**Background**

Pilots who film from the air buy our craft through specialist drone shops. They want a small quadcopter, flown by its own video link, that also carries an action camera without propellers in the picture. We need a 5.5 inch FPV quadcopter, delivered assembled. The pilot adds propellers, battery, straps and action camera. Volume is 500 a year. It is a middle-priced product: cost matters, but smooth film and spares sell it.

**Goals**

- No propeller within a level view 120° wide from the flight camera, or 100° wide from the action camera.
- Flight camera tilt from level to 40° up, set with hand tools.
- 18 N thrust from each rotor in short bursts; steady flight at 850 g all-up.
- Carry a 160 g action camera and a 250 g battery through 8 g turns.
- Rotors balanced to G6.3 at 30,000 rpm.
- A broken arm can be changed without opening the electronics deck.

**Constraints**

- As delivered, no more than 500 g, and within 280 mm wide by 250 mm long for the carrying case.
- Propellers are 139.7 mm across with an M5 seat. Their discs keep at least 5 mm from each other and from the body.
- Six-cell battery, 25.2 V full, on an XT60 plug.
- Motor mount: four M3 on a 16 mm circle. Boards: 20 mm square, M2; owners must also find the 30.5 mm M3 pattern. Video transmitter: 25.5 mm square, M2. Flight camera: 20 mm wide, M2 side screws. Action camera: standard hinge, 3 mm fingers, M5.
- Dry weather, with dust, grass and rough landings.
- Wound stators may be bought, but the motors' machined parts must be ours, so that spares sell singly.
- We are a small routing and turning shop. Our router can't take carbon-fibre laminate, and we can't print soft plastics.

**Design reasoning**

**Keeping four discs out of the picture**

The view sets the layout. The propellers turn at about the height of the nose, so the discs can't reach over it. With a nose 33 mm wide and 10 mm of air each side, the front axes need at least 2 × (70 + 16.5 + 10) = 193 mm between them.

A square of 193 mm is the obvious layout. On the same body it leaves the flight camera only 52° each side at full tilt, and the brief wants 60°. The action camera is worse off, and its hinge would have to move about 20 mm forward. That makes the craft about 258 mm long against 250, with 160 g further out.

So I spread the front arms almost straight sideways and sweep the rear ones back. The axes go at (±105, -40.5) and (±95, 107.5), with the nose toward -y. The flight camera then sees about 70° each side, even at full tilt, before a disc appears. A lens right at the action camera's hinge sees almost 56°. Front and rear axes are 148.3 mm apart, so those discs clear each other by 8.6 mm.

**A flat frame from a laminate we can cut**

The plates, arms and braces are designed for woven carbon plate and must fly in nothing else. Our router can't take carbon, so phenolic laminate, routed from sheet, stands in for it here. Aluminium would be stronger, but it weighs about twice as much for the same section. At 500 a year, routing needs no tooling and an outline is easily changed.

Arms and braces are 6 mm thick. A front motor pulls 18 N at 80 mm from its arm screw. The root is 14 mm wide with a 3.2 mm hole, so the stress is 18 × 80 / (10.8 × 6² / 6) = 22 MPa. The rear arm, at 109.5 mm, sees 30 MPa with no help from its brace. I count on about 100 MPa in bending. Stiffness is the poorer side. If the whole front arm were as narrow as its 8.8 mm neck, at 8 GPa it would bend 2.4 mm at full thrust.

The swept rear arms are long, so each gets a brace from the motor pad to the tail. Brace and arm meet in a half lap, 3 mm each, and one motor screw passes through both. The motor keeps all four screws and the joint adds no height. The price is a left and a right rear arm.

Each arm has one M3 screw, which can't stop it swinging. Its forked root therefore sits on a finger of a central interlock, with 0.15 mm of play. A 2.5 mm plate below and a 2 mm plate above clamp the arms, with press nuts in the upper one.

**Twenty millimetres of deck**

Speed controller and flight controller stand one above the other on silicone grommets, on the 20 mm pattern. Their M2 screws end 18 mm above the deck and the transmitter with its plugs takes 16 mm, so 20 mm standoffs are enough. The 30.5 mm pattern has its own four screws, ready for an owner's boards.

The 2 mm top plate rests on four aluminium standoffs and the nose cage. The battery's load is 0.25 × 9.81 × 8 = 20 N. Taken as a point load in the 60 mm rear span, where the windows leave 21 mm of width, it gives 300 / 14 = 21 MPa.

**Motors we can sell in pieces**

The propeller asks 0.19 N m for 18 N at 30,000 rpm. A bought 2208 stator at 1750 rpm/V gives 5.46 mN m per ampere, so that is 35 A, all that the stator is rated for; the speed controller gives 45 A a motor. At 18 A steady the motor gives 0.10 N m, while hover at 850 g needs 0.02 N m. Full thrust is for bursts only. At 30,000 rpm the motor generates 17 V, which leaves about 5 V of a nominal 22.2 V pack to drive the current.

Base and bell are turned and milled from 7075 aluminium. The shaft is hardened stainless steel, ground where it runs and where it is pressed into the bell. Two 684 bearings sit against a land in the base. Thrust pulls the shaft up, through its end screw, O-ring and shim, onto the lower bearing. With that screw out, the bell lifts off.

A 1.2 mm steel ring behind the fourteen magnets carries their flux. It leaves the aluminium skirt only 0.33 mm thick near its edge, where the glued ring backs it.

For G6.3 the centre of mass may lie 6.3 / 3142 = 0.002 mm off axis, or 0.04 g mm on a rotor of about 20 g. Each rotor is balanced in two planes with epoxy putty.

**The nose and the small holders**

The cage holds the flight camera, the action camera's hinge and the receiver antenna. It has openings in front, at the sides and below, so a mould would need slides. I sinter it from nylon powder. Five M3 screws in brass inserts hold it to the bottom and top plates.

The flight camera hangs between two moulded TPU inserts. Four M2 screws run in arcs of ±20° about a 20° middle setting, and the ends of the arcs are the stops.

Soft printed holders would grip by their own stretch. Ours are rigid nylon, so the video antennas are clamped by a screw, the receiver antenna snaps in, and a set screw holds the battery plug. The skids are moulded in glass-filled nylon, since 2,000 a year repay a small tool.

**Leads and supply**

Three leads run along each arm under fleece tape to the speed controller. The battery plug faces out to the right, between the propellers. Four motors at 35 A make 140 A in bursts, and the plug is rated 180 A peak. A 1 A fuse feeds the video supply and a 0.5 A fuse the flight electronics, so a video fault doesn't stop the craft. There is no main fuse: pulling the plug cuts everything, and the radio switch or a lost link stops the motors.

**Building and mending**

The upper bottom plate comes first, with its nuts, stack screws and middle standoffs. Interlock, arms, front plate, braces and tail connector go on from below. Motors and skids follow, then the boards, transmitter and receiver. The nose and the video antennas are built up separately and fitted before the top plate closes the deck.

To change an arm, the pilot cuts the tape, takes off the motor and removes one arm screw from below. A rear arm also needs its brace's tail screw slackened. The deck stays shut and the leads stay soldered.

**Check against the brief**

- View: met, about 140° for the flight camera, and 111° for an action camera with its lens on the centreline at the hinge. A lens off to one side is to be tested.
- Tilt: met, 0 to 40°.
- Thrust: the speed controller has the current for 18 N. The motor isn't shown to reach it: nothing of its 35 A is left for iron loss, and its winding's resistance is still to be had from the maker. The thrust itself is to be tested; if it falls short, the stator must be larger. The phenolic frame misses this goal: it must not fly, and has to be replaced by one of woven carbon plate, cut elsewhere. In phenolic, I estimate that the top plate and upper bottom plate give at about 21 N a rear motor, a margin of only a sixth. This is the design's weakest point, and it stays open until buying in carbon parts is agreed.
- Steady flight at 850 g: missed with the phenolic frame, which must not fly. The motors have the torque, 0.02 N m against 0.10.
- Camera and battery at 8 g: missed in phenolic too. At 850 g each motor then pulls 0.85 × 9.81 × 8 / 4 = 17 N, near the 21 N above, and the battery alone puts another 21 MPa on the top plate. The frame under it, in carbon, and the cage under the camera's 13 N, are to be tested.
- Balance: to be tested on each rotor.
- Arm change: met.
- Motor spares: met in part. Base, bell, flux ring and shaft are our own. But a rotor is pressed, glued and balanced as one, so a pilot can't swap just its bell or shaft. It has to be sold whole and ready balanced, unless its joints are redesigned to come apart.
- Mass: estimated at 420 g against 500, to be weighed.
- Size: met, 245 mm wide and 215 mm long against 280 and 250.
- Disc clearance: met, 8.6 mm at the closest against 5.
- Propeller, battery and mounting interfaces: met, with M5 studs, an XT60, hole patterns of 16, 20, 25.5 and 30.5 mm, a 20 mm camera seat and 3 mm hinge fingers.
- Environment: for dry weather only, as the bearings have shields but no seals. Dust, grass, rough landings, and arm flex in the film, are to be tested.
- Cost: not costed.

design.py (build123d, millimetres) builds the pieces and their assembly, and ends with product, the parts list, where each made piece names the folder of its shop programs. Its other words: bodies: what moves as one, the first standing still; joins: how the copies of a body hold; joints: a tree, each at 0 in the pose drawn; holds_by: the pair that keeps a setting, or hand, or load; stops: copies that meet at the end of a range; cables: drawn only; order: each copy with the way it comes from, and how far; show: about six seconds of the product at work; comes_out: pulls right out; in_place: wound, tied or threaded where it sits; carries: the load of its use; yearly: how many are made in a year; spec: the ratings, loads, sizes and flows of such a product; drives: what moves each axis; tools: tool points with their payload; balances: it walks, flies, swims or balances; tolerances: datums, sizes and fits that matter, by piece. Part 1 of 2:

FILE: design.py
"""5.5 inch deadcat FPV quadcopter. The nose points to -y; the origin lies on the floor under the board stack."""
import math

from build123d import *


# ---------------------------------------------------------------- frame
SKID_H, ARM_T, FRONT_T, PLATE_T, DECK_H, PAD_T = 5, 6, 2.5, 2, 20, 3
Z_ARM = SKID_H
Z_PAD = Z_ARM + ARM_T
Z_DECK = Z_PAD + PLATE_T
Z_TOP = Z_DECK + DECK_H
MOTOR = {"front": (105, -40.5), "rear": (95, 107.5)}  # rotor axes on the left side
EAR = {"front": (26.5, -25), "rear": (26, 22.5)}  # arm screws
ARM_LENGTH = {k: math.dist(MOTOR[k], EAR[k]) for k in MOTOR}
ARM_ANGLE = {k: math.degrees(math.atan2(MOTOR[k][1] - EAR[k][1], MOTOR[k][0] - EAR[k][0])) for k in MOTOR}
ROOT_HALF, NECK_HALF, NECK_AT = 7, {"front": 4.4, "rear": 5.4}, 20
ROOT_BACK, KEY_R, KEY_DEPTH, KEY_PLAY = 14, 2.5, 5, 0.15  # forked root on a finger of the interlock
CORNER_R, EAR_R, BODY_HALF = 1.5, 7, 17.5
M3_CLEAR, M2_CLEAR, HEAD_CLEAR, CLINCH_HOLE, SINK_D = 3.2, 2.2, 4.6, 4.2, 6.72
MOTOR_PCD, SHAFT_CLEAR = 16, 6.6  # FPV motor mount 16 x 16: four M3 on a 16 mm circle
MOTOR_HOLES = [(sx * MOTOR_PCD / 2 * math.sqrt(0.5), sy * MOTOR_PCD / 2 * math.sqrt(0.5)) for sx, sy in ((1, 1), (-1, 1), (-1, -1), (1, -1))]
PAD_LOBES = [(-7, 7.3, 3.5), (-1.7, 10.5, -2), (10.8, 12, 2.8), (14.8, 5.5, -2), (15.3, 0, 2.5)]  # crash lobes round the bell
STACK, MINI_STACK = 30.5, 20  # flight stack patterns 30.5 x 30.5 (M3) and 20 x 20 (M2)
VTX_Y, VTX_HOLES = 66, 25.5  # video transmitter pattern 25.5 x 25.5 (M2)
MID_POST, TAIL_POST, POST_D, POST_THREAD = (14, 28), (14, 88), 5, 8
CAGE_TOP, CAGE_FOOT, CAGE_NOSE = (12.5, -33), (12.5, -41.5), (0, -81.5)  # screws into the cage
BRACE_R, BRACE_WAIST, BRACE_EYE_R = 3.4, 2.8, 4.5
LAP_L, LAP_T, LAP_PLAY = 6, ARM_T / 2, 0.1  # half lap of brace and rear arm
PAD_HALF, DIAMOND_PITCH, DIAMOND_R, DIAMOND_H = 13.5, 4, 1.3, 0.5  # the battery pad and its diamond studs
WINDOW_Y = 60  # middle of the cross in the top plate
SKID_WALL, SKID_DRAFT, SKID_LOBE_R, SKID_SEAT_R = 2.5, 5, 3.6, 3  # motor screws engage 3.5 and stay 1.3 short of the coils
WRAP_FROM, WRAP_T, WRAP_LAP, WRAP_PITCH = 10, 0.3, 0.2, 11

# ---------------------------------------------------------------- motor, 2208, z from its mounting face
FOOT_H, FOOT_R, HUB_R = 4, 2.8, 7
STATOR_D, STATOR_H, STATOR_Z, TEETH = 22, 8, 6.5, 12
YOKE_D, TOOTH_W, SHOE_T, SLOT_W, END_TURN = 13.4, 1.7, 0.7, 1.3, 1.7
COLUMN_D, SHOULDER_D, LAND_D = 11, 12.6, 8
COLUMN_TOP = STATOR_Z + STATOR_H
BEARING_ID, BEARING_OD, BEARING_W, RING_OD, BALL_D = 4, 9, 4, 5.6, 1.6  # ball bearing 684
SEAT_BORE, SEAT_BAND = BEARING_OD - 0.008, (-0.004, 0.005)  # light press fit M6 for the outer rings
JOURNAL = BEARING_ID - 0.008  # sliding fit g6: the O-ring preloads the inner rings, and the bell lifts off by hand
BEARING_Z = (1.5, COLUMN_TOP - BEARING_W)
MAGNETS, MAGNET_T, MAGNET_H, MAGNET_ARC, AIR_GAP = 14, 1, 9, 18.5, 0.2
COMB_D, COMB_H, COMB_PLAY, COMB_R = 22.8, 0.75, 0.04, 1.05  # a toothed step in the bell spaces the magnets and stops them
PUTTY_T, PUTTY_H, PUTTY_ARC = 0.8, 0.65, 40  # each rotor is balanced in two planes to G6.3, 0.04 g mm at 30,000 rpm
GLUE = 0.04
FLUX_ID = STATOR_D + 2 * (AIR_GAP + MAGNET_T)
FLUX_T, SKIRT_BREAK = 1.2, 0.1  # the ring carries half a magnet's flux under 1.7 T, and backs the skirt's thin edge
FLUX_OD = FLUX_ID + 2 * FLUX_T
BELL_D, BELL_RIM_D, BELL_SKIRT_D, SEAT_D = 29.5, 28.4, 27.5, 10.5
SKIRT_Z, WAIST_Z, CROWN_Z, CEILING_Z, RIM_Z, SEAT_Z = 5.5, 11, 16, 17.5, 19, 20.5
FLUX_H, BELL_HUB_D, BELL_HUB_Z = 9, 10, 15.1  # the hub holds the shaft over one diameter
COMB_Z = SKIRT_Z + FLUX_H
MAGNET_Z = COMB_Z + COMB_H - MAGNET_H
SPOKES, VENT_Z = 16, CEILING_Z - 0.2
VENT = [(6.3, 0.8), (10.6, 1.65), (12.9, 0.8)]  # one window between two spokes
NOTCH, NOTCH_Z = [(13.1, 0, 0.8), (15.2, 1, 0.8)], 17.8  # each spoke forks at the rim
STUD_D, STUD_TOP, STUD_PLAIN, STUD_BORE, PRESS = 5, 34, 3, 2.5, 0.03  # propeller seat M5 x 0.8
SHIM_T, DAMPER_H = 0.2, 0.8
SHAFT_END = BEARING_Z[0] - SHIM_T - DAMPER_H
SHAFT_TAP, SHAFT_TAP_DEPTH, SHAFT_DRILL, SHAFT_DRILL_DEPTH, STUD_BORE_DEPTH = 2.5, 5, 2.05, 7, 10
LEAD_D, LEAD_PITCH, SLEEVE_T, SLEEVE_L, SLEEVE_RISE = 1.7, 1.8, 0.25, 9, 15
LEAD_Z = LEAD_D / 2 + 0.1 + SLEEVE_T

# ---------------------------------------------------------------- camera and cage
CAM_Y, CAM_Z, CAM_TILT, CAM_SWING = -65.5, 23, 20, 20
CAM_W, CAM_H, CAM_BACK, CAM_FRONT, CAM_SCREWS = 20, 23.3, 11, 14.5, 16  # 20 mm camera mount, M2
LENS_D, GLASS_D = 22, 16
CAGE_HALF, CAGE_WALL, CAGE_REAR, SHELF_Z, SHELF_R = 16.5, 3, -37.5, 22.5, 4.5
WINDOW_W, SILL_Z, BROW_Z, ROOF_Z = 24.5, 11, 41.5, 44
CHIN_Y, FACE_R, BEVEL, NOSE_PLAY = -85.5, 62, 2.3, 0.4
ROOF = [(-55.5, ROOF_Z - 1), (-66, ROOF_Z + 0.8), (-73, ROOF_Z)]  # (y, z) from the fingers to the brow
ROOM = [(-77, 0), (-30, 0), (-30, 28), (-42, 31), (-52, 36.5), (-60, 37.5), (-67, BROW_Z), (-72, BROW_Z), (-77, 34), (-80.5, 25), (-82.5, SILL_Z + 3), (-82.5, SILL_Z), (-77, SILL_Z)]
BOSS_L, BOSS_H, BOSS_R, BOSS_SUNK, CHEEK_L, GRIP = 12, 9.5, 3, 1.2, 14, 0.3
HINGE_Y, HINGE_Z, HINGE_R, HINGE_HALF, ROOT_BLEND = -53.5, 47, 6, 12, 2
FINGER, FINGER_GAP, MOUNT_R = 3, 3.2, 7.7  # action camera mount: 3 mm fingers, M5
INSERT_D, INSERT_L = 4, 6
NUT_FLATS, NUT_POCKET, BOLT_SINK = 7.8, 4.7, 4  # grips an ISO 4032 M5 nut of 8 across flats

# ---------------------------------------------------------------- antennas and electronics
PRINT_PLAY, PRINT_GAP, SLEEVE_D = 0.15, 0.6, 7.6
TAPPING_D, TAPPING_L, TAPPING_PILOT, TAPPING_CLEAR = 2.2, 9.5, 1.7, 2.4
RX_X, RX_Y, RX_Z, RX_HALF, DIPOLE_D, TIP_D = 22.3, -47, 26, 25.5, 1.7, 2.8  # the receiver's T antenna
HUB_L, HUB_H, HUB_T, HUB_NOSE, POCKET_WALL = 8.5, 9, 2.8, 1.6, 1.2
RX_FOOT_FROM, RX_FOOT_DOWN, RX_FOOT_UP, RX_FOOT_T = -0.7, 12.5, 4, 2.2
TONGUE_Y, TONGUE_W, TONGUE_T, BARB, BARB_L = 3.7, 4, 1, 0.8, 1.6
PEG_W, PEG_H, RX_SCREW = 4, 7, (TONGUE_Y, -9.5)
V_AT, V_LEAN, V_BACK = (0, 95, 28), 27, 27.5  # where the video antennas' axes cross; outward and backward lean
STALK_D, STALK_FROM, TUBE_TO, CAP_FROM, CAP_L, CAP_D = 3, 3.5, 12, 42, 16, 13.4
TUBE_D, HOLDER_H = 5.6, 10
STALK_BORE, THROAT, CLAMP_AT, CLAMP_R, CLAMP_BACK = 3.1, 2.2, 7.8, 2.2, 4.3  # one screw pinches both stalks
LEG_AT, LEG_D = (7.5, 90), 3
BOARD, BOARD_T, BOARD_HOLE, FLANGE_H, M2_NUT_H, LOCK_NUT_H = 30, 1.6, 3, 2.5, 1.6, 2.2  # both boards; the grommets as the lock nuts squeeze them
GROMMET_H = BOARD_T + 2 * FLANGE_H
Z_ESC = Z_DECK + M2_NUT_H + FLANGE_H
Z_FC = Z_ESC + GROMMET_H
ESC_FRONT, ESC_REAR, PHASE_PITCH, PHASE_X, POWER_PAD, SOLDER = -19, 23, 2.8, 13.5, (4, 20), 0.3
CAN_D, CAN_L, CAN_PITCH, CAN_LEAD, CAN_LEG, CAN_AT = 10, 16, 5, 0.6, 1, (9, 32, 19)  # capacitor
SOCKET_H, SOCKET_DEEP, SOCKET_AT, PLUG_OUT = 2.95, 4.25, 12.2, 1.6  # JST SH, 1 mm pitch
VTX, VTX_H, VTX_PLUGS, UFL_AT, UFL_D, UFL_L = 33.5, 13, (6, 13), (3, 5), 2, 2.5
CAM_PLUG, CAM_PLUG_UP = (5, 3, 2), 2  # the camera lead's plugs
RECEIVER_Y, RECEIVER_L, RECEIVER_W, RECEIVER_H = -26, 18, 11, 3.5
PLUG_W, PLUG_H, PLUG_L, PLUG_PINS, CUP_D, CUP_L = 8.1, 15.5, 16, 7.2, 4.6, 4  # XT60
PLUG_CAP, COLLAR_L, POWER_D = 6.5, 1.5, 4  # its insulating cap and 12 AWG leads
RECESS_AT, RECESS_L, RECESS_H, RECESS_DEPTH = 4.5, 4, 9, 0.5  # its two finger recesses
PLUG_AT, PLUG_YAW = (-6.5, 37.5, 25), 10  # it faces out between the right propellers, 17 mm clear of both discs
CRADLE_WALL, CRADLE_L, CRADLE_BACK, SET_SCREW_L = 2, 9.5, 12, 8

UP = (Align.CENTER, Align.CENTER, Align.MIN)
DOWN = (Align.CENTER, Align.CENTER, Align.MAX)


def belt(circles):
    """A face bounded by arcs (x, y, r) and their tangents, anticlockwise; a negative r is a hollow."""
    def touch(c, a):
        return c[0] + c[2] * math.sin(a), c[1] - c[2] * math.cos(a), 0

    pairs = list(zip(circles, circles[1:] + circles[:1]))
    ways = [math.atan2(b[1] - a[1], b[0] - a[0]) + math.asin((a[2] - b[2]) / math.dist(a[:2], b[:2])) for a, b in pairs]
    edges = []
    for (a, b), came, goes in zip(pairs, ways[-1:] + ways, ways):
        sweep = (goes - came) % math.tau if a[2] > 0 else -((came - goes) % math.tau)
        if a[2]:
            edges.append(Edge.make_three_point_arc(touch(a, came), touch(a, came + sweep / 2), touch(a, goes)))
        edges.append(Edge.make_line(touch(a, goes), touch(b, goes)))
    return Face(Wire(edges))


def across_y(half):
    """An outline from its +x half, given from front to rear."""
    return half + [(-x, y, r) for x, y, r in reversed(half) if x]


def across_x(half):
    """An outline from its +y half, given from -x to +x."""
    return [(x, -y, r) for x, y, r in half if y] + half[::-1]


def pair(x, y):
    return [(x, y), (-x, y)]


def square(side, y=0):
    return [(sx * side / 2, y + sy * side / 2) for sx, sy in ((1, -1), (1, 1), (-1, 1), (-1, -1))]


def on_arm(kind, u, v):
    """A point of a left arm: u outward from its rotor axis, v across."""
    a = math.radians(ARM_ANGLE[kind])
    return MOTOR[kind][0] + u * math.cos(a) - v * math.sin(a), MOTOR[kind][1] + u * math.sin(a) + v * math.cos(a)


def turned(points):
    """The section (r, z) of a round piece, in the XZ plane."""
    return Face(Wire.make_polygon([(r, 0, z) for r, z in points]))


def slab(x0, x1, y0, y1, z0, z1):
    return Solid.make_box(x1 - x0, y1 - y0, z1 - z0, Plane((x0, y0, z0)))


BRACE_END = on_arm("rear", *MOTOR_HOLES[1])  # the brace shares a motor screw
BRACE_LENGTH = math.dist(TAIL_POST, BRACE_END)
BRACE_ANGLE = math.degrees(math.atan2(BRACE_END[1] - TAIL_POST[1], BRACE_END[0] - TAIL_POST[0]))
ARM_SCREWS = [*pair(*EAR["front"]), *pair(*EAR["rear"]), (0, 0)]
CAGE_SCREWS = [*pair(*CAGE_FOOT), CAGE_NOSE]
TOP_SCREWS = [*pair(*CAGE_TOP), *pair(*MID_POST), *pair(*TAIL_POST)]
EARS = [(*EAR["front"], EAR_R), (47, -2, -22), (*EAR["rear"], EAR_R)]
NOSE = [(0, CAGE_NOSE[1] + 3, 7), (CAGE_HALF - 3, -76, 3)]
WINDOW_NOSE = (2.5, 41, 2.5)  # the front corners of the rear bottom plate's window


def arm_outline(kind, pad):
    root, slot = -ARM_LENGTH[kind] - ROOT_BACK, KEY_R + KEY_PLAY
    side = [(root + CORNER_R, slot + CORNER_R, CORNER_R), (root + CORNER_R + 0.2, ROOT_HALF - CORNER_R, CORNER_R), (WRAP_FROM - ARM_LENGTH[kind] - 2, ROOT_HALF - 20, 20)]
    neck = (-NECK_AT, NECK_HALF[kind] + 5, -5)
    return belt([(root + KEY_DEPTH - KEY_R, 0, -slot)] + [(x, -y, r) for x, y, r in side + [neck] + PAD_LOBES] + (side + pad)[::-1])


def make_arm(kind, pad, lap=None):
    with BuildPart() as arm:
        with BuildSketch():
            add(arm_outline(kind, pad))
            Circle(SHAFT_CLEAR / 2, mode=Mode.SUBTRACT)
            with Locations((-ARM_LENGTH[kind], 0), *MOTOR_HOLES):
                Circle(M3_CLEAR / 2, mode=Mode.SUBTRACT)
        extrude(amount=ARM_T)
        if lap:
            extrude(lap, LAP_T, dir=(0, 0, 1), mode=Mode.SUBTRACT)
    return arm.part


def make_front_arm():
    return make_arm("front", [(-NECK_AT, NECK_HALF["front"] + 5, -5)] + PAD_LOBES[:-1])


def on_brace(along, across):
    """A point of the left rear arm, measured from the shared motor screw toward the tail."""
    a, (x, y) = math.radians(180 + BRACE_ANGLE - ARM_ANGLE["rear"]), MOTOR_HOLES[1]
    return x + along * math.cos(a) + across * math.sin(a), y + along * math.sin(a) - across * math.cos(a)


def arm_lap():
    (x, y), r = MOTOR_HOLES[1], BRACE_R + LAP_PLAY
    return belt([(x, y, r), (x, PAD_LOBES[1][1], r), (*on_brace(LAP_L + 1, 0), r)])


def make_rear_arm():
    """The brace laps under the inner side lobe, which ends square at the brace's shoulder; one motor screw passes through both."""
    end, neck = LAP_L - 2 * LAP_PLAY, (-NECK_AT, NECK_HALF["rear"] + 5, -5)
    return make_arm("rear", [neck, (*on_brace(end + CORNER_R, -3.85), -CORNER_R), (*on_brace(end - 2, 1.5), 2)] + PAD_LOBES[1:-1], arm_lap())


def make_right_rear_arm():
    return mirror(make_rear_arm(), Plane.XZ)


def brace_lap():
    x, y = BRACE_LENGTH - LAP_L + CORNER_R, BRACE_R + 0.1
    return Pos(0, 0, ARM_T) * belt(across_x([(x, y, CORNER_R), (BRACE_LENGTH + BRACE_R - 1, y, CORNER_R)]))


def make_brace():
    with BuildPart() as brace:
        with BuildSketch():
            add(belt(across_x([(0, 0, BRACE_EYE_R), (12, BRACE_WAIST + 20, -20), (BRACE_LENGTH, 0, BRACE_R)])))
            with Locations((0, 0), (BRACE_LENGTH, 0)):
                Circle(M3_CLEAR / 2, mode=Mode.SUBTRACT)
        extrude(amount=ARM_T)
        extrude(brace_lap(), ARM_T - LAP_T, dir=(0, 0, -1), mode=Mode.SUBTRACT)
    return brace.part


def make_interlock():
    """Four fingers key the arm roots, which butt on its shoulders"""
    def finger(kind):
        butt, r = -ARM_LENGTH[kind] - ROOT_BACK - KEY_PLAY, CORNER_R
        row = [(butt - r, -ROOT_HALF + r, r), (butt + r, -KEY_R - r, -r), (butt + KEY_PLAY + KEY_DEPTH - KEY_R, 0, KEY_R), (butt + r, KEY_R + r, -r), (butt - r, ROOT_HALF - r, r)]
        return [(*on_arm(kind, u, v), size) for u, v, size in row]

    with BuildPart() as key:
        with BuildSketch():
            add(belt(across_y([(0, -34, -10), *finger("front"), (9.5, -10, -4), *finger("rear"), (0, 34, -20)])))
            Circle(M3_CLEAR / 2, mode=Mode.SUBTRACT)
            with Locations(*pair(MINI_STACK / 2, MINI_STACK / 2)):
                Circle(HEAD_CLEAR / 2, mode=Mode.SUBTRACT)
        extrude(amount=ARM_T)
    return key.part


def make_front_plate():
    with BuildPart() as plate:
        with BuildSketch():
            add(belt(across_y([*NOSE, (CAGE_HALF + 8, -40.2, -8), *EARS, (0, 46, -26)])))  # the hollow at the rear frees the standoff screws
            with Locations(*ARM_SCREWS, *CAGE_SCREWS):
                Circle(M3_CLEAR / 2, mode=Mode.SUBTRACT)
            with Locations(*square(MINI_STACK)):  # the board screws pass here
                Circle(HEAD_CLEAR / 2, mode=Mode.SUBTRACT)
            with Locations((0, -49)):  # air for the camera
                RectangleRounded(13, 20, 4, mode=Mode.SUBTRACT)
        extrude(amount=FRONT_T)
    return plate.part


def make_rear_plate():
    with BuildPart() as plate:
        with BuildSketch():
            add(belt(across_y([*EARS, (BODY_HALF + 15, 44, -15), (BODY_HALF - 4.5, TAIL_POST[1], 4.5)])))
            add(belt(across_y([WINDOW_NOSE, (6.5, 50.5, 2.3), (MINI_STACK / 2, VTX_Y - MINI_STACK / 2, -3), (7.5, 63.5, 1.8), (0, 61, -3)])), mode=Mode.SUBTRACT)
            with Locations(*ARM_SCREWS):
                Circle(CLINCH_HOLE / 2, mode=Mode.SUBTRACT)
            with Locations(*pair(*MID_POST), *pair(*TAIL_POST)):
                Circle(M3_CLEAR / 2, mode=Mode.SUBTRACT)
            with Locations(*square(MINI_STACK), *square(VTX_HOLES, VTX_Y), *square(MINI_STACK, VTX_Y)):
                Circle(M2_CLEAR / 2, mode=Mode.SUBTRACT)
        extrude(amount=PLATE_T)
        with Locations(Plane.XY.rotated((180, 0, 0))), Locations(*square(STACK)):
            CounterSinkHole(M3_CLEAR / 2, SINK_D / 2, counter_sink_angle=90)
    return plate.part


def make_arm_connector():
    """Ties the two braces together under the tail"""
    with BuildPart() as tie:
        with BuildSketch():
            add(belt(across_y([(0, -21, -18), (TAIL_POST[0], 0, BRACE_EYE_R), (0, 21, -18)])))
            with Locations(*pair(TAIL_POST[0], 0)):
                Circle(M3_CLEAR / 2, mode=Mode.SUBTRACT)
        extrude(amount=PLATE_T)
    return tie.part


def top_windows():
    """Four three-cornered windows leave a cross in the tail of the top plate and its pad."""
    y, r = WINDOW_Y, 1.6
    side = [(4.6, y, r), (8.4, y - 9.5, r), (8.4, y + 9.5, r)]
    return [belt(side), belt([(-a, b, c) for a, b, c in side[::-1]]), belt(across_y([(0, y + 9, r), (4.3, y + 19.5, r)])), belt(across_y([(4.3, y - 19.5, r), (0, y - 9, r)]))]


def make_top_plate():
    with BuildPart() as plate:
        with BuildSketch():
            add(belt(across_y([(CAGE_TOP[0] + 1, CAGE_TOP[1], 4), (TAIL_POST[0] - 0.5, TAIL_POST[1], 4)])))
            add(top_windows(), mode=Mode.SUBTRACT)
            with Locations(*TOP_SCREWS):
                Circle(M3_CLEAR / 2, mode=Mode.SUBTRACT)
        extrude(amount=PLATE_T)
    return plate.part


def make_battery_pad():
    r, edge = 1.5, PAD_HALF - 1.5
    with BuildPart() as diamond:
        with BuildSketch(Plane.XY.offset(PAD_T - DIAMOND_H)):
            RegularPolygon(DIAMOND_R, 4)
        extrude(amount=DIAMOND_H, taper=40)
    with BuildPart() as pad:
        with BuildSketch() as sheet:
            add(belt(across_y([(5, -34.5, r), (10.5, -31.5, -3), (edge, -26.3, r), (edge, MID_POST[1] - 6, r), (MID_POST[0] - 0.3, MID_POST[1], -3.4), (edge, MID_POST[1] + 6, r),
                               (edge, TAIL_POST[1] - 6, r), (TAIL_POST[0] - 0.5, TAIL_POST[1], -3.4), (7.5, 90, r)])))
            add(top_windows(), mode=Mode.SUBTRACT)
        extrude(amount=PAD_T - DIAMOND_H)
        field, step = offset(sheet.face(), -DIAMOND_R, mode=Mode.PRIVATE).face(), DIAMOND_PITCH / 2
        grid = [(i * step, j * step, 0) for i in range(-6, 7) for j in range(-18, 47) if (i + j) % 2 == 0]
        with Locations(*filter(field.is_inside, grid)):
            add(diamond.part)
    return pad.part


def make_standoff():
    with BuildPart() as post:
        Cylinder(POST_D / 2, DECK_H, align=UP)
        chamfer(post.edges().filter_by(GeomType.CIRCLE), 0.2)
        Cylinder(1.25, DECK_H, align=UP, mode=Mode.SUBTRACT)
        with Locations((0, 0, 0), (0, 0, DECK_H - POST_THREAD)):
            Cylinder(1.5, POST_THREAD, align=UP, mode=Mode.SUBTRACT)
    return post.part


def skid_outline(inset=0):
    (x, y), r = MOTOR_HOLES[0], SKID_LOBE_R - inset
    return belt(across_x([(-11, 2.5, r - 1), (-x, y, r), (x, y, r)]))


def skid_core():
    """The hollow in the face that lies on the arm"""
    with BuildPart() as core:
        for z, shrink in ((0, 0), (SKID_WALL - SKID_H, 0.8)):
            with BuildSketch(Plane.XY.offset(z)):
                add(belt([(-9.3, 0, 2.4 - 1.5 * shrink), (0, 0, 1.6 - shrink)]))
        loft(ruled=True)
        fillet(core.edges().group_by(Axis.Z)[0], 0.6)
    return core.part


def make_skid():
    """A flange under the motor pad and a blunt wedge, deepest at its inner end; its top is z = 0."""
    draft = SKID_WALL * math.tan(math.radians(SKID_DRAFT))
    sole = belt(across_x([(-10.5, 1.2, 1.5), (-7, 1.6, 1.5), (0.5, 0.6, 1.5)]))
    with BuildPart() as skid:
        loft([skid_outline(), Pos(0, 0, -SKID_WALL) * skid_outline(draft), Pos(0, 0, -SKID_H) * sole], ruled=True)
        add(skid_core(), mode=Mode.SUBTRACT)
        with Locations(*MOTOR_HOLES):
            Cylinder(M3_CLEAR / 2, SKID_WALL, align=DOWN, mode=Mode.SUBTRACT)
        with Locations(*[(x, y, -SKID_WALL) for x, y in MOTOR_HOLES]):
            Cone(SKID_SEAT_R + 0.1, SKID_SEAT_R, SKID_H - SKID_WALL, align=DOWN, mode=Mode.SUBTRACT)
    return skid.part


def make_wrap(kind):
    """Fleece tape, wound in overlapping turns round the arm and its three leads."""
    start, end = WRAP_FROM - ARM_LENGTH[kind], -NECK_AT - 0.5
    turns = round((end - start) / WRAP_PITCH)

    def section(u, t):
        f = (u - start) / (end - start)
        half, hump = ROOT_HALF + (NECK_HALF[kind] - ROOT_HALF) * f, ARM_T + 3.6 - 1.1 * f
        r = t + 0.02
        return Plane.YZ.offset(u) * belt(across_y([(half, 0.02, r), (half, ARM_T, r), (2.4, hump - 0.9, t + 0.9)]))

    steps = [start + (end - start) * k / turns for k in range(turns + 1)]
    with BuildPart() as wrap:
        loft([s for a, b in zip(steps, steps[1:]) for s in (section(a, WRAP_T + WRAP_LAP), section(b - 0.4 * (b < end - 1), WRAP_T))], ruled=True)
        loft([section(start, 0.01), section(end, 0.01)], ruled=True, mode=Mode.SUBTRACT)
    return wrap.part


def make_front_wrap():
    return make_wrap("front")


def make_rear_wrap():
    return make_wrap("rear")


def make_lead_sleeve():
    """Heat-shrink round the three leads, from the tape up under the bell's skirt."""
    with BuildPart() as sleeve:
        with BuildSketch(Pos(0.3 - NECK_AT, 0, LEAD_Z) * Rot(0, -SLEEVE_RISE, 0) * Plane.YZ.location):
            SlotCenterToCenter(2 * LEAD_PITCH, 2 * LEAD_Z)
            SlotCenterToCenter(2 * LEAD_PITCH, 2 * (LEAD_Z - SLEEVE_T), mode=Mode.SUBTRACT)
        extrude(amount=SLEEVE_L)
    return sleeve.part


# ================================================================ motor
def base_outline():
    hollow = HUB_R + 3
    return belt([c for k, (x, y) in enumerate(MOTOR_HOLES) for c in ((x, y, FOOT_R), (hollow * math.cos(math.radians(90 * k + 90)), hollow * math.sin(math.radians(90 * k + 90)), -3))])


def make_motor_base():
    """Four feet, and a column that carries the stator outside and two bearings against a land inside."""
    seat, low, c = SEAT_BORE / 2, BEARING_Z[0] + BEARING_W, 0.3
    column = (COLUMN_D - GLUE) / 2
    with BuildPart() as base:
        extrude(base_outline(), FOOT_H)
        revolve(turned([(0, FOOT_H), (SHOULDER_D / 2, FOOT_H), (SHOULDER_D / 2, STATOR_Z), (column, STATOR_Z), (column, COLUMN_TOP - c), (column - c, COLUMN_TOP), (0, COLUMN_TOP)]))
        revolve(turned([(0, 0), (seat + c, 0), (seat, c), (seat, low), (LAND_D / 2, low), (LAND_D / 2, BEARING_Z[1]), (seat, BEARING_Z[1]), (seat, COLUMN_TOP - c), (seat + c, COLUMN_TOP), (0, COLUMN_TOP)]), mode=Mode.SUBTRACT)
        with Locations(*MOTOR_HOLES):
            Cylinder(1.5, FOOT_H, align=UP, mode=Mode.SUBTRACT)
    return base.part


def make_stator_core():
    with BuildPart() as core:
        with BuildSketch(Plane.XY.offset(STATOR_Z)):
            Circle(STATOR_D / 2)
            Circle(STATOR_D / 2 - SHOE_T, mode=Mode.SUBTRACT)
            with PolarLocations(STATOR_D / 2, TEETH, 180 / TEETH):
                Rectangle(3, SLOT_W, mode=Mode.SUBTRACT)
            with PolarLocations(8.5, TEETH):
                Rectangle(4.2, TOOTH_W)
            Circle(YOKE_D / 2)
            Circle(COLUMN_D / 2, mode=Mode.SUBTRACT)
        extrude(amount=STATOR_H)
    return core.part


def make_windings():
    """Twelve coils, and the ring of wire that links them."""
    inner, outer = YOKE_D / 2 + 0.2, STATOR_D / 2 - SHOE_T - 0.35
    with BuildPart(mode=Mode.PRIVATE) as coil:
        for r, wide, over in ((inner, 3.3, END_TURN - 0.6), (outer, 4.8, END_TURN)):
            with BuildSketch(Plane.YZ.offset(r)), Locations((0, STATOR_Z + STATOR_H / 2)):
                RectangleRounded(wide, STATOR_H + 2 * over, wide * 0.33)
        loft(ruled=True)
        with Locations((8.5, 0, STATOR_Z)):
            Box(5, TOOTH_W, STATOR_H, align=UP, mode=Mode.SUBTRACT)
    with BuildPart() as windings:
        with PolarLocations(0, TEETH):
            add(coil.part)
        with BuildSketch(Plane.XY.offset(COLUMN_TOP + 0.1)):
            Circle(inner + 0.5)
            Circle(inner - 0.4, mode=Mode.SUBTRACT)
        extrude(amount=0.6)
    return windings.part


def bell_profile():
    """The outside of the bell from its skirt to the propeller seat, as (r, z)."""
    return [(BELL_SKIRT_D / 2, SKIRT_Z), (BELL_D / 2, WAIST_Z), (BELL_D / 2, CROWN_Z), (BELL_RIM_D / 2, RIM_Z), (SEAT_D / 2, SEAT_Z)]


SKIRT_R = ((BELL_D - BELL_SKIRT_D) ** 2 / 4 + (WAIST_Z - SKIRT_Z) ** 2) / (BELL_D - BELL_SKIRT_D)
CROWN_R = ((BELL_D - BELL_RIM_D) ** 2 / 4 + (RIM_Z - CROWN_Z) ** 2) / (BELL_D - BELL_RIM_D)


def vent_outline():
    return belt([(x, 0, r) for x, r in (*VENT, VENT[1])])


def notch_outline():
    return belt(across_x(NOTCH))


def magnet_pocket():
    """Its flanks are the magnet's, and its outer corners lie clear beyond the magnet's."""
    a, aside, far = math.radians(MAGNET_ARC / 2), COMB_PLAY - COMB_R, FLUX_ID / 2 - 0.3
    return belt(across_x([(along * math.cos(a) - aside * math.sin(a), along * math.sin(a) + aside * math.cos(a), COMB_R) for along in (COMB_D / 2 - 1.2, far)]))


def make_bell():
    skirt, waist, crown, rim, seat = bell_profile()
    bore, comb, hub, hole = (FLUX_OD + GLUE) / 2, COMB_D / 2, BELL_HUB_D / 2, STUD_D / 2
    with BuildPart() as bell:
        with BuildSketch(Plane.XZ):
            with BuildLine():
                RadiusArc(skirt, waist, -SKIRT_R)
                Line(waist, crown)
                RadiusArc(crown, rim, -CROWN_R)
                Polyline(rim, seat, (hole, SEAT_Z), (hole, BELL_HUB_Z + 0.3), (hole + 0.3, BELL_HUB_Z), (hub, BELL_HUB_Z), (hub, CEILING_Z),
                         (comb, CEILING_Z), (comb, COMB_Z), (bore, COMB_Z), (bore, SKIRT_Z + SKIRT_BREAK), (bore + SKIRT_BREAK, SKIRT_Z), skirt)
            make_face()
        revolve()
        with BuildSketch(Plane.XY.offset(COMB_Z)), PolarLocations(0, MAGNETS):
            add(magnet_pocket())
        extrude(amount=COMB_H, mode=Mode.SUBTRACT)
        for outline, z, first in ((vent_outline(), VENT_Z, 0), (notch_outline(), NOTCH_Z, 180 / SPOKES)):
            with BuildSketch(Plane.XY.offset(z)), PolarLocations(0, SPOKES, first):
                add(outline)
            extrude(amount=SEAT_Z - z, mode=Mode.SUBTRACT)
    return bell.part


def make_flux_ring():
    with BuildPart() as ring:
        Cylinder(FLUX_OD / 2, FLUX_H, align=UP)
        chamfer(ring.edges().filter_by(GeomType.CIRCLE).sort_by(Axis.Z)[-1], 0.3)
        Cylinder(FLUX_ID / 2, FLUX_H, align=UP, mode=Mode.SUBTRACT)
    return ring.part


def segment(inner, outer, z, height, arc):
    with BuildPart() as part:
        revolve(turned([(inner, z), (outer, z), (outer, z + height), (inner, z + height)]).rotate(Axis.Z, -arc / 2), revolution_arc=arc)
    return part.part


def make_magnet():
    return segment(STATOR_D / 2 + AIR_GAP, (FLUX_ID - GLUE) / 2, MAGNET_Z, MAGNET_H, MAGNET_ARC)


def make_putty(bore, z):
    """A dab on the light side of one balancing plane; its size and angle differ from rotor to rotor"""
    return segment(bore / 2 - PUTTY_T, (bore - GLUE) / 2, z, PUTTY_H, PUTTY_ARC)


def shaft_profile():
    """The outside of the shaft from its lower end to the stud's tip, as (r, z)."""
    journal, collar, seat, stud = JOURNAL / 2, RING_OD / 2, (STUD_D + PRESS) / 2, STUD_D / 2
    return [(journal - 0.2, SHAFT_END), (journal, SHAFT_END + 0.2), (journal, COLUMN_TOP), (collar, COLUMN_TOP), (collar + 0.6, COLUMN_TOP + 0.2), (collar + 0.6, BELL_HUB_Z), (seat, BELL_HUB_Z),
            (seat, SEAT_Z), (stud, SEAT_Z + 0.5), (stud, STUD_TOP - 0.5), (stud - 0.5, STUD_TOP)]


def make_shaft():
    tip = math.tan(math.radians(31))
    with BuildPart() as shaft:
        revolve(turned([(0, SHAFT_END + SHAFT_DRILL_DEPTH + SHAFT_DRILL / 2 * tip), (SHAFT_DRILL / 2, SHAFT_END + SHAFT_DRILL_DEPTH), (SHAFT_DRILL / 2, SHAFT_END + SHAFT_TAP_DEPTH),
                        (SHAFT_TAP / 2, SHAFT_END + SHAFT_TAP_DEPTH), (SHAFT_TAP / 2, SHAFT_END), *shaft_profile(),
                        (STUD_BORE / 2, STUD_TOP), (STUD_BORE / 2, STUD_TOP - STUD_BORE_DEPTH), (0, STUD_TOP - STUD_BORE_DEPTH - STUD_BORE / 2 * tip)]))
    return shaft.part


def ring(bore, outside, height, align=UP):
    with BuildPart() as part:
        Cylinder(outside / 2, height, align=align)
        Cylinder(bore / 2, height, align=align, mode=Mode.SUBTRACT)
    return part.part


def make_bearing_outer():
    """The outer ring, with its shields and its row of balls as one ring"""
    with BuildPart() as outer:
        revolve(turned([(3.7, 0), (BEARING_OD / 2, 0), (BEARING_OD / 2, BEARING_W), (3.7, BEARING_W), (3.7, BEARING_W - 0.3), (2.9, BEARING_W - 0.3), (2.9, 0.3), (3.7, 0.3)]))
        with Locations((0, 0, BEARING_W / 2)):
            Torus((BEARING_ID + BEARING_OD) / 4, BALL_D / 2)
    return outer.part


def make_bearing_inner():
    with BuildPart() as inner:
        add(ring(BEARING_ID, RING_OD, BEARING_W))
        with Locations((0, 0, BEARING_W / 2)):  # raceway
            Torus((BEARING_ID + BEARING_OD) / 4, BALL_D / 2 + 0.02, mode=Mode.SUBTRACT)
    return inner.part


def make_damping_ring():
    """An O-ring 4 x 1, as squeezed between the shim and the shaft screw."""
    with BuildPart() as damper:
        Torus(BEARING_ID / 2 + 0.5, 0.5)
        Box(8, 8, DAMPER_H, mode=Mode.INTERSECT)
    return damper.part


# ================================================================ nose
CAM_PLANE = Plane((0, CAM_Y, CAM_Z), x_dir=(1, 0, 0), z_dir=(0, -math.cos(math.radians(CAM_TILT)), math.sin(math.radians(CAM_TILT))))  # z along the lens


RX_PLANE = Plane((RX_X, RX_Y, RX_Z), x_dir=(1, 0, 0), z_dir=(0, math.sin(math.radians(CAM_TILT)), math.cos(math.radians(CAM_TILT))))  # z along the dipole
RX_SEAT = Plane(RX_PLANE.from_local_coords((CAGE_HALF - RX_X, 0, 0)), x_dir=RX_PLANE.y_dir, z_dir=(1, 0, 0))  # where its holder lies on the cage


def bosses(play=0):
    """The outlines of an insert's two bosses: x along the lens, y up. They are symmetric, so that one insert, turned over, fits either wall."""
    return [Pos(0, s * CAM_SCREWS / 2) * belt([(a * (BOSS_L / 2 - BOSS_R), b * (BOSS_H / 2 - BOSS_R), BOSS_R + play) for a, b in ((-1, -1), (1, -1), (1, 1), (-1, 1))]) for s in (1, -1)]


def side_plane(x):
    """Square to the tilt axis, at x: its own x runs back along the lens axis, its y up."""
    return Plane((x, CAM_Y, CAM_Z), x_dir=-CAM_PLANE.z_dir, z_dir=(1, 0, 0))


def bow(half, corner, middle, back, r):
    """The plan of a bumper that bows forward from its corners to its middle."""
    radius = ((half - r) ** 2 + (corner - middle) ** 2) / (2 * (corner - middle)) + r
    return belt(across_y([(0, middle + radius + 0.02, radius), (half - r, corner + r, r), (CAGE_HALF - 1.2, back, 1)]))


def make_cage():
    inner, z_foot = CAGE_HALF - CAGE_WALL, Z_ARM
    with BuildPart() as cage:
        # hull
        with BuildSketch(Plane.YZ):
            with BuildLine():
                Polyline((CHIN_Y, z_foot), (CAGE_REAR, z_foot), (CAGE_REAR, Z_TOP + PLATE_T), *ROOF)
                RadiusArc(ROOF[-1], (CHIN_Y, z_foot), -FACE_R)
            make_face()
            fillet([vertices().sort_by_distance((*knee, 0))[0] for knee in ROOF[:2]], 18)
        extrude(amount=CAGE_HALF, both=True)
        chamfer([e for e in cage.edges() if abs(e.center().X) > CAGE_HALF - 0.01 and e.center().Z > Z_TOP + PLATE_T], BEVEL)
        fillet([e for e in cage.edges().filter_by(GeomType.CIRCLE) if abs(e.center().X) > CAGE_HALF - 0.01 and e.center().Y < -78], 1.2)
        # brow and chin
        for plan, z0, z1 in ((bow(CAGE_HALF + 0.3, -76, -78.5, -70, 1.2), BROW_Z, ROOF_Z + 0.3), (bow(CAGE_HALF + 0.3, -86, -89, -77, 1.5), 8.5, SILL_Z + 1), (bow(CAGE_HALF + 0.5, -85.3, -88.3, -77, 2.5), z_foot - FRONT_T, 9)):
            band = extrude(Pos(0, 0, z0) * plan, z1 - z0, mode=Mode.PRIVATE)
            add(band.solid().fillet(0.7, [e for e in band.edges() if abs(e.center().Z - (z0 + z1) / 2) > 1]))
        with BuildSketch():
            add(belt(across_y([(x, y, r + NOSE_PLAY) for x, y, r in NOSE] + [(CAGE_HALF + 3, -70, 0), (CAGE_HALF + 3, -60, 0)])))
        extrude(amount=z_foot, mode=Mode.SUBTRACT)
        # room for the camera, and its window
        with BuildSketch(Plane.YZ):
            Polygon(*ROOM, align=None)
        extrude(amount=inner, both=True, mode=Mode.SUBTRACT)
        with BuildSketch(Plane.XZ.offset(70)), Locations((0, (SILL_Z + 0.8 + BROW_Z - 0.1) / 2)):
            RectangleRounded(WINDOW_W, BROW_Z - SILL_Z - 0.9, 4)
        extrude(amount=25, mode=Mode.SUBTRACT)
        extrude([side_plane(0) * b for b in bosses()], CAGE_HALF + 1, both=True, mode=Mode.SUBTRACT)
        # posts for the bottom plate's screws, and shelves for the top plate's
        with Locations(*[(x, y, z_foot) for x, y in pair(*CAGE_FOOT)]):
            Cylinder(3.9, INSERT_L + 3, align=UP)
        with BuildSketch(Plane.XY.offset(SHELF_Z)):
            for s in (1, -1):
                with Locations((s * CAGE_TOP[0], CAGE_TOP[1] - 1.75)):
                    RectangleRounded(2 * (CAGE_HALF - CAGE_TOP[0]), 11.5, 3)
            with Locations(*pair(CAGE_TOP[0] + 0.3, CAGE_TOP[1])):
                Circle(SHELF_R)
        extrude(amount=Z_TOP - SHELF_Z)
        with Locations((0, CAGE_REAR, Z_TOP)):
            Box(40, 10, 5, align=(Align.CENTER, Align.MIN, Align.MIN), mode=Mode.SUBTRACT)
        with Locations(*[(x, y, z_foot) for x, y in CAGE_SCREWS], *[(x, y, Z_TOP - INSERT_L - 1) for x, y in pair(*CAGE_TOP)]):
            Cylinder(INSERT_D / 2, INSERT_L + 1, align=UP, mode=Mode.SUBTRACT)
        # the receiver antenna holder's peg and screw
        with Locations(RX_SEAT):
            with Locations((TONGUE_Y, 0)):
                Box(PEG_W + 2 * PRINT_PLAY, PEG_H + 2 * PRINT_PLAY, CAGE_WALL, align=DOWN, mode=Mode.SUBTRACT)
            with Locations(RX_SCREW):
                Cylinder(1.25 * TAPPING_D, TAPPING_L - RX_FOOT_T, align=DOWN)
                Cylinder(TAPPING_PILOT / 2, TAPPING_L - RX_FOOT_T, align=DOWN, mode=Mode.SUBTRACT)
        # three fingers for the action camera; the outer two carry bosses for the bolt and its nut
        outer = 1.5 * FINGER + FINGER_GAP
        with BuildSketch(Plane.YZ):
            add(belt([(HINGE_Y - 8, 40.5, 0), (HINGE_Y + 6.5, 37.5, 0), (HINGE_Y, HINGE_Z, HINGE_R)]))
        extrude(amount=HINGE_HALF, both=True)
        fillet(cage.edges(Select.NEW), ROOT_BLEND)
        fillet([e for e in cage.edges() if abs(abs(e.center().X) - HINGE_HALF) < 0.01 and e.center().Z > HINGE_Z + 1], 0.6)
        with BuildSketch(Plane.YZ):
            add(belt([(HINGE_Y - 11.5, 42, 0), (HINGE_Y + 7.5, 37, 0), (HINGE_Y, HINGE_Z, HINGE_R + 0.4), (HINGE_Y - 11, ROOF_Z + 4.4, -4)]))
        extrude(amount=outer, both=True)
        for s in (1, -1):
            with BuildSketch(Plane.YZ.offset(s * (FINGER + FINGER_GAP) / 2)):
                add(belt([(HINGE_Y, HINGE_Z, MOUNT_R), (HINGE_Y + 12, 55, 0), (HINGE_Y - 11.5, 55, 0), (HINGE_Y - 11.5, ROOF_Z + 0.7, 0)]))
            extrude(amount=FINGER_GAP / 2, both=True, mode=Mode.SUBTRACT)
        with Locations(Plane.YZ.offset(HINGE_HALF)), Locations((HINGE_Y, HINGE_Z)):
            CounterBoreHole(2.7, 4.5, BOLT_SINK, 2 * HINGE_HALF)
        with BuildSketch(Plane.YZ.offset(NUT_POCKET - HINGE_HALF)), Locations((HINGE_Y, HINGE_Z)):
            RegularPolygon(NUT_FLATS / 2, 6, major_radius=False)
        extrude(amount=-NUT_POCKET - ROOT_BLEND, mode=Mode.SUBTRACT)
    return cage.part


def make_camera_insert():
    """Soft cheek between camera and cage. The camera's screws run in two arcs about its tilt axis."""
    cheek, r = CAGE_HALF - CAGE_WALL - CAM_W / 2, CAM_SCREWS / 2
    with BuildPart() as insert:
        with BuildSketch():
            RectangleRounded(CHEEK_L, CAM_SCREWS + BOSS_H + 2, 5)
        extrude(amount=cheek)
        extrude([Pos(0, 0, cheek) * b for b in bosses(GRIP / 2)], CAGE_WALL - BOSS_SUNK)
        for wide, z in ((M2_CLEAR, 0), (4.2, cheek)):
            with BuildSketch(Plane.XY.offset(z)):
                for middle in (90, 270):
                    SlotArc(CenterArc((0, 0), r, middle - CAM_SWING, 2 * CAM_SWING, mode=Mode.PRIVATE), wide)
            extrude(amount=cheek + CAGE_WALL, mode=Mode.SUBTRACT)
    return insert.part


def make_camera():
    with BuildPart() as camera:
        with BuildSketch(Plane.XY.offset(-CAM_BACK)):
            RectangleRounded(CAM_W, CAM_H, 2)
        extrude(amount=CAM_BACK + 4.5)
        chamfer(camera.edges().group_by(Axis.Z)[0], 1)
        revolve(turned([(0, 4.5), (9.5, 4.5), (9.5, CAM_FRONT - 4), (0, CAM_FRONT - 4)]))
        with Locations(*[Plane.YZ.offset(s * (CAM_W / 2 - 1.75)) for s in (1, -1)]), Locations(*pair(CAM_SCREWS / 2, 0)):
            Cylinder(1, 3.5, mode=Mode.SUBTRACT)
        with Locations((0, CAM_PLUG_UP, -CAM_BACK)):
            Box(*CAM_PLUG, align=DOWN)
    return camera.part


def make_lens_ring():
    r, z = LENS_D / 2, CAM_FRONT
    with BuildPart() as bezel:
        revolve(turned([(0, z - 4), (r - 0.6, z - 4), (r, z - 3.4), (r, z - 0.4), (r - 0.4, z), (r - 1, z), (r - 1.2, z - 0.4), (GLASS_D / 2, z - 0.8), (GLASS_D / 2, z - 2), (0, z - 2)]))
        with Locations((0, 0, z)), PolarLocations(r - 0.4, 2, 230, 80):  # bayonet notches for a filter
            Box(1.6, 3, 1.2, mode=Mode.SUBTRACT)
    return bezel.part


def make_lens():
    with BuildPart() as lens:
        with BuildSketch(Plane.XZ):
            with BuildLine():
                Polyline((0, CAM_FRONT), (0, CAM_FRONT - 2), (GLASS_D / 2, CAM_FRONT - 2), (GLASS_D / 2, CAM_FRONT - 1))
                RadiusArc((GLASS_D / 2, CAM_FRONT - 1), (0, CAM_FRONT), -32.5)
            make_face()
        revolve()
    return lens.part


def rounded(y0, y1, z0, z1, r):
    """A rounded rectangle in the YZ plane."""
    return Plane.YZ * belt([(y0 + r, z0 + r, r), (y1 - r, z0 + r, r), (y1 - r, z1 - r, r), (y0 + r, z1 - r, r)])


def rx_hub(grow=0):
    """The side view of the T antenna's moulded middle."""
    return rounded(-HUB_NOSE - grow, HUB_L - HUB_NOSE + grow, -HUB_H / 2 - grow, HUB_H / 2 + grow, 1 + grow)


def make_rx_antenna():
    with BuildPart() as antenna:
        extrude(rx_hub(), HUB_T / 2, both=True)
        Cylinder(DIPOLE_D / 2, 2 * RX_HALF - 2)
        for s in (1, -1):
            with Locations((0, 0, s * (RX_HALF - 4))):
                Cylinder(TIP_D / 2, 8)
        fillet([e for e in antenna.edges().filter_by(GeomType.CIRCLE) if abs(e.center().Z) > RX_HALF - 0.1], 1)
    return antenna.part


def make_rx_holder():
    """A closed pocket on a foot. The T antenna's middle slides up into it, and a barbed tongue snaps in under it."""
    seat, half, top, grow = CAGE_HALF - RX_X, HUB_T / 2 + PRINT_PLAY, HUB_H / 2 + PRINT_PLAY, PRINT_PLAY + POCKET_WALL
    back, floor, way = HUB_L - HUB_NOSE, seat + RX_FOOT_T, TONGUE_W / 2 + PRINT_GAP
    with BuildPart() as holder:
        extrude(rx_hub(grow), half + POCKET_WALL, both=True)
        fillet(holder.edges().group_by(Axis.X)[-1], 0.8)
        extrude(Pos(seat, 0, 0) * rounded(RX_FOOT_FROM, back + grow, -RX_FOOT_DOWN, RX_FOOT_UP, 1 + grow), -half - seat)
        add(slab(seat - CAGE_WALL + 0.2, seat, TONGUE_Y - PEG_W / 2, TONGUE_Y + PEG_W / 2, -PEG_H / 2, PEG_H / 2))
        # the pocket, open below; ways for the dipole, its coax and the tongue
        extrude(rounded(-HUB_NOSE - PRINT_PLAY, back + PRINT_PLAY, -RX_FOOT_DOWN, top, 1), half, both=True, mode=Mode.SUBTRACT)
        Cylinder(TIP_D / 2 + PRINT_PLAY, HUB_H, align=UP, mode=Mode.SUBTRACT)
        add(slab(-0.9, 0.9, back, back + grow, -RX_FOOT_DOWN, 0.9), mode=Mode.SUBTRACT)
        add(slab(floor, -half, TONGUE_Y - way, TONGUE_Y + way, -RX_FOOT_DOWN, top), mode=Mode.SUBTRACT)
        with BuildSketch(Plane.XZ.offset(-TONGUE_Y)):
            Polygon((-half, top), (-half - TONGUE_T, top), (-half - TONGUE_T, -top - BARB_L - 0.4), (-half, -top - BARB_L - 0.4), (BARB - half, -top - 0.4), (BARB - half, -top), (-half, -top), align=None)
        extrude(amount=TONGUE_W / 2, both=True)
        with BuildSketch(Plane.YZ.offset(seat)), Locations(RX_SCREW):
            Circle(TAPPING_CLEAR / 2)
        extrude(amount=RX_FOOT_T, mode=Mode.SUBTRACT)
    return holder.part


# ================================================================ tail
V_FACE = Plane(V_AT, x_dir=(1, 0, 0), z_dir=(0, -math.cos(math.radians(V_BACK)), math.sin(math.radians(V_BACK))))  # the plane of the V: y up its middle, z forward
CLAMP_SEAT = V_FACE.location * Pos(0, CLAMP_AT, -CLAMP_BACK) * Rot(180, 0, 0)


def v_plane(side):
    """z along a video antenna."""
    out = math.radians(V_LEAN)
    return Plane(V_AT, x_dir=V_FACE.z_dir, z_dir=V_FACE.x_dir * side * math.sin(out) + V_FACE.y_dir * math.cos(out))

def make_antenna_holder():
    """A bridge on the tail standoffs, shut in between the plates, and a V of closed tubes. The web between them is slit, and a screw draws it shut."""
    out, low = math.radians(V_LEAN), Z_TOP - HOLDER_H
    with BuildPart() as holder:
        with BuildSketch(Plane.XY.offset(low)):
            add(belt(across_y([(4, 85, -5), (*TAIL_POST, SLEEVE_D / 2), (11, 97.8, -4), (3.5, 94.2, 2.6)])))
            with Locations(*pair(*TAIL_POST)):
                Circle(POST_D / 2 + PRINT_PLAY, mode=Mode.SUBTRACT)
        extrude(amount=HOLDER_H)
        with Locations(*[(x, y, Z_DECK) for x, y in pair(*LEG_AT)]):
            Cylinder(LEG_D / 2, low - Z_DECK, align=UP)
        for side in (1, -1):
            with BuildSketch(v_plane(side)):
                Circle(TUBE_D / 2)
            extrude(amount=TUBE_TO)
        with BuildSketch(V_FACE):
            add(belt(across_y([(0, -1, 2), (CLAMP_AT * math.tan(out), CLAMP_AT, 1.5)])))
        extrude(amount=TUBE_D / 2 - 0.3, both=True)
        with Locations(CLAMP_SEAT):
            Cylinder(CLAMP_R, TAPPING_L + 0.2, align=DOWN)
            Cylinder(TAPPING_PILOT / 2, TAPPING_L + 0.2, align=DOWN, mode=Mode.SUBTRACT)
            Cylinder(TAPPING_CLEAR / 2, CLAMP_BACK, align=DOWN, mode=Mode.SUBTRACT)
        # bores, the slit between them, and the throat that stops the stalks and lets their coax through
        for side in (1, -1):
            with BuildSketch(v_plane(side).offset(STALK_FROM)):
                Circle(STALK_BORE / 2)
            extrude(amount=TUBE_TO, mode=Mode.SUBTRACT)
        with BuildSketch(V_FACE):
            add(belt(across_y([(0, STALK_FROM, 0), (2 * TUBE_TO * math.sin(out) - 0.5, 2 * TUBE_TO * math.cos(out), 0)])))
        extrude(amount=PRINT_GAP / 2, both=True, mode=Mode.SUBTRACT)
        with BuildSketch(V_FACE):
            add(belt(across_y([(THROAT, -HOLDER_H, 0), (THROAT, STALK_FROM - 0.5, 0), (PRINT_GAP, STALK_FROM + 1.2, 0)])))
        extrude(amount=THROAT / 2, both=True, mode=Mode.SUBTRACT)
    return holder.part


def make_video_antenna():
    r, top, stalk = CAP_D / 2, CAP_FROM + CAP_L, STALK_D / 2
    with BuildPart() as antenna:
        revolve(turned([(0, STALK_FROM), (stalk, STALK_FROM), (stalk, CAP_FROM - 3.4), (2.3, CAP_FROM - 3.4), (2.6, CAP_FROM - 2.9), (2.6, CAP_FROM - 0.6), (3.2, CAP_FROM), (r - 1.7, CAP_FROM), (r - 0.2, CAP_FROM + 1.5),
                        (r - 0.1, CAP_FROM + 3), (r - 0.35, CAP_FROM + 3.15), (r, CAP_FROM + 3.3), (r - 0.3, top), (0, top)]))
        fillet(antenna.edges().filter_by(GeomType.CIRCLE).sort_by(Axis.Z)[-1], 1)
        with Locations((0, 0, CAP_FROM + 5.5)), PolarLocations(r + 0.2, 2):  # two flutes along the cap
            Cylinder(0.8, CAP_L, align=UP, mode=Mode.SUBTRACT)
    return antenna.part


PLUG_PLANE = Plane(Pos(PLUG_AT) * Rot(0, 0, PLUG_YAW - 90) * Rot(90, 0, 0))  # z out of the plug's mouth, x forward, y up


def plug_outline(grow=0):
    """An XT60 from its mouth: square below, bevelled above."""
    w, h, r = PLUG_W / 2 - 0.5, PLUG_H / 2 - 0.5, 0.5 + grow
    return belt(across_y([(w, -h, r), (w, h - 2.4, r), (w - 2.2, h, r)]))


def make_battery_plug():
    with BuildPart() as plug:
        extrude(plug_outline(), PLUG_L)
        with Locations(*[(x, y, RECESS_AT) for x, y in pair(PLUG_W / 2, 0)]):
            Box(2 * RECESS_DEPTH, RECESS_H, RECESS_L, mode=Mode.SUBTRACT)
        extrude(Pos(0, 0, PLUG_L / 2) * plug_outline(-0.45), PLUG_L, mode=Mode.SUBTRACT)
        with GridLocations(1, PLUG_PINS, 1, 2):
            Cylinder(1.75, PLUG_L - 1, align=UP)
            Cylinder(CUP_D / 2, CUP_L, align=DOWN)
    return plug.part


def make_plug_cap():
    """Shuts each solder cup in a cell of its own, and grips the leads' insulation in two collars"""
    with BuildPart() as cap:
        Box(PLUG_W, PLUG_H, PLUG_CAP, align=DOWN)
        fillet(cap.edges().filter_by(Axis.Z), 0.5)
        with Locations(Plane.YZ), Locations(*[(y, -PLUG_CAP / 2) for y in (PLUG_PINS / 2, -PLUG_PINS / 2)]):
            Cylinder(POWER_D / 2 + 0.8, PLUG_W / 2 + COLLAR_L, align=UP)
            Cylinder(POWER_D / 2, PLUG_W / 2 + COLLAR_L, align=UP, mode=Mode.SUBTRACT)
        with GridLocations(1, PLUG_PINS, 1, 2):
            Cylinder(CUP_D / 2 + 0.1, PLUG_CAP - 1, align=DOWN, mode=Mode.SUBTRACT)
    return cap.part


def make_lead_holder():
    """A cradle that is shut in between the plates, on the right middle standoff; a peg in the corner of the bottom plate's window stops it swivelling.
    The plug drops in from above, a set screw in one finger recess presses the other onto a rib, and the end wall takes the push"""
    post, peg = (PLUG_PLANE.to_local_coords(Vector(-x, y, Z_DECK)) for x, y in (MID_POST, WINDOW_NOSE[:2]))
    top, floor, front, rear, end = post.Y + DECK_H, -PLUG_H / 2, PLUG_W / 2, -PLUG_W / 2 - PRINT_GAP - 0.1, -PLUG_CAP - PRINT_PLAY
    rib_h, rib_l = RECESS_H / 2 - 2 * PRINT_PLAY, RECESS_L / 2 - PRINT_PLAY
    with BuildPart() as holder:
        with BuildSketch(Plane.XZ.offset(-top)):
            add(belt([(rear, end, CRADLE_WALL), (front - 1, end, CRADLE_WALL), (post.X + 1, 1, -3), (post.X, post.Z, SLEEVE_D / 2), (rear, CRADLE_L, CRADLE_WALL), (INSERT_D - CRADLE_BACK, RECESS_AT, INSERT_D)]))
            with Locations((post.X, post.Z)):
                Circle(POST_D / 2 + PRINT_PLAY, mode=Mode.SUBTRACT)
        extrude(amount=DECK_H)
        with BuildSketch(Plane.XZ.offset(-post.Y)), Locations((peg.X, peg.Z)):
            Circle(WINDOW_NOSE[2] - PRINT_PLAY)
        extrude(amount=PLATE_T)
        add([slab(rear, front, floor, top, end, PLUG_L), slab(0, PLUG_W, floor, top, end, 0)], mode=Mode.SUBTRACT)
        add(slab(front - RECESS_DEPTH, front, -rib_h, rib_h, RECESS_AT - rib_l, RECESS_AT + rib_l))
        with Locations(Plane.YZ.offset(-CRADLE_BACK)), Locations((0, RECESS_AT)):
            Cylinder(INSERT_D / 2, INSERT_L + 0.3, align=UP, mode=Mode.SUBTRACT)
            Cylinder(M3_CLEAR / 2, CRADLE_BACK + rear, align=UP, mode=Mode.SUBTRACT)
    return holder.part


def board_outline():
    return belt([(x, y, (BOARD - MINI_STACK) / 2) for x, y in square(MINI_STACK)])


def make_flight_controller():
    with BuildPart() as board:
        with BuildSketch():
            add(board_outline())
            with Locations(*square(MINI_STACK)):
                Circle(BOARD_HOLE / 2, mode=Mode.SUBTRACT)
        extrude(amount=BOARD_T)
    return board.part


def make_speed_controller():
    with BuildPart() as esc:
        with BuildSketch():
            add(board_outline())
            with Locations((0, (ESC_FRONT + ESC_REAR) / 2)):
                RectangleRounded(18, ESC_REAR - ESC_FRONT, 1.5)
            with Locations(*square(MINI_STACK)):
                Circle(BOARD_HOLE / 2, mode=Mode.SUBTRACT)
        extrude(amount=BOARD_T)
        for z, way in ((BOARD_T, UP), (0, DOWN)):  # twelve half bridges, a transistor on each face
            with Locations((0, 0, z)):
                with GridLocations(19, 3.7, 2, 4):
                    Box(3.3, 3.3, 0.9, align=way)
                with GridLocations(4, 22, 2, 2):
                    Box(3.3, 3.3, 0.9, align=way)
        with Locations((0, 0, BOARD_T)), GridLocations(7, 8, 2, 2):  # a processor with its gate driver for each motor
            Box(5, 5, 0.9, align=UP)
        with Locations((0, 15, 0)):  # current shunt
            Box(6.4, 3.2, 0.8, align=DOWN)
        with Locations((0, 0, BOARD_T / 2)):  # tinned pads on both faces: six phases a side, and the battery's two
            with GridLocations(2 * PHASE_X, PHASE_PITCH, 2, 6):
                Box(2.8, 2, BOARD_T + 2 * SOLDER)
            with Locations(*pair(*POWER_PAD)):
                Box(5, 5, BOARD_T + 2 * SOLDER)
    return esc.part


def make_socket(ways):
    """A JST SH socket with its plug in; the mouth faces -y."""
    with BuildPart() as socket:
        Box(ways + 2, SOCKET_DEEP, SOCKET_H, align=UP)
        with Locations((0, -(SOCKET_DEEP + PLUG_OUT) / 2, 0.3)):
            Box(ways + 1, PLUG_OUT, SOCKET_H - 0.6, align=UP)
    return socket.part


def make_grommet():
    h, b = FLANGE_H, BOARD_T
    with BuildPart() as grommet:
        revolve(turned([(1, -h), (1.9, -h), (2.2, -h + 0.6), (2.2, 0), (BOARD_HOLE / 2, 0), (BOARD_HOLE / 2, b), (2.2, b), (2.2, b + h - 0.6), (1.9, b + h), (1, b + h)]))
    return grommet.part


def make_capacitor():
    r = CAN_D / 2
    with BuildPart() as can:
        revolve(turned([(0, 0), (r - 0.5, 0), (r, 0.5), (r, 1.5), (r - 0.4, 2.1), (r, 2.7), (r, CAN_L - 0.5), (r - 0.5, CAN_L), (0, CAN_L)]))
        with Locations(*pair(CAN_PITCH / 2, 0)):
            Cylinder(CAN_LEAD / 2, CAN_LEG, align=DOWN)
    return can.part


def make_capacitor_pad():
    """Foam tape, as the can dents it: it keeps the can's shaking off its leads."""
    with BuildPart() as pad:
        Box(8, 8, 1.6, align=UP)
        with Locations((0, 0, CAN_AT[2] - Z_DECK)):
            Cylinder(CAN_D / 2, CAN_L, rotation=(90, 0, 0), mode=Mode.SUBTRACT)
    return pad.part
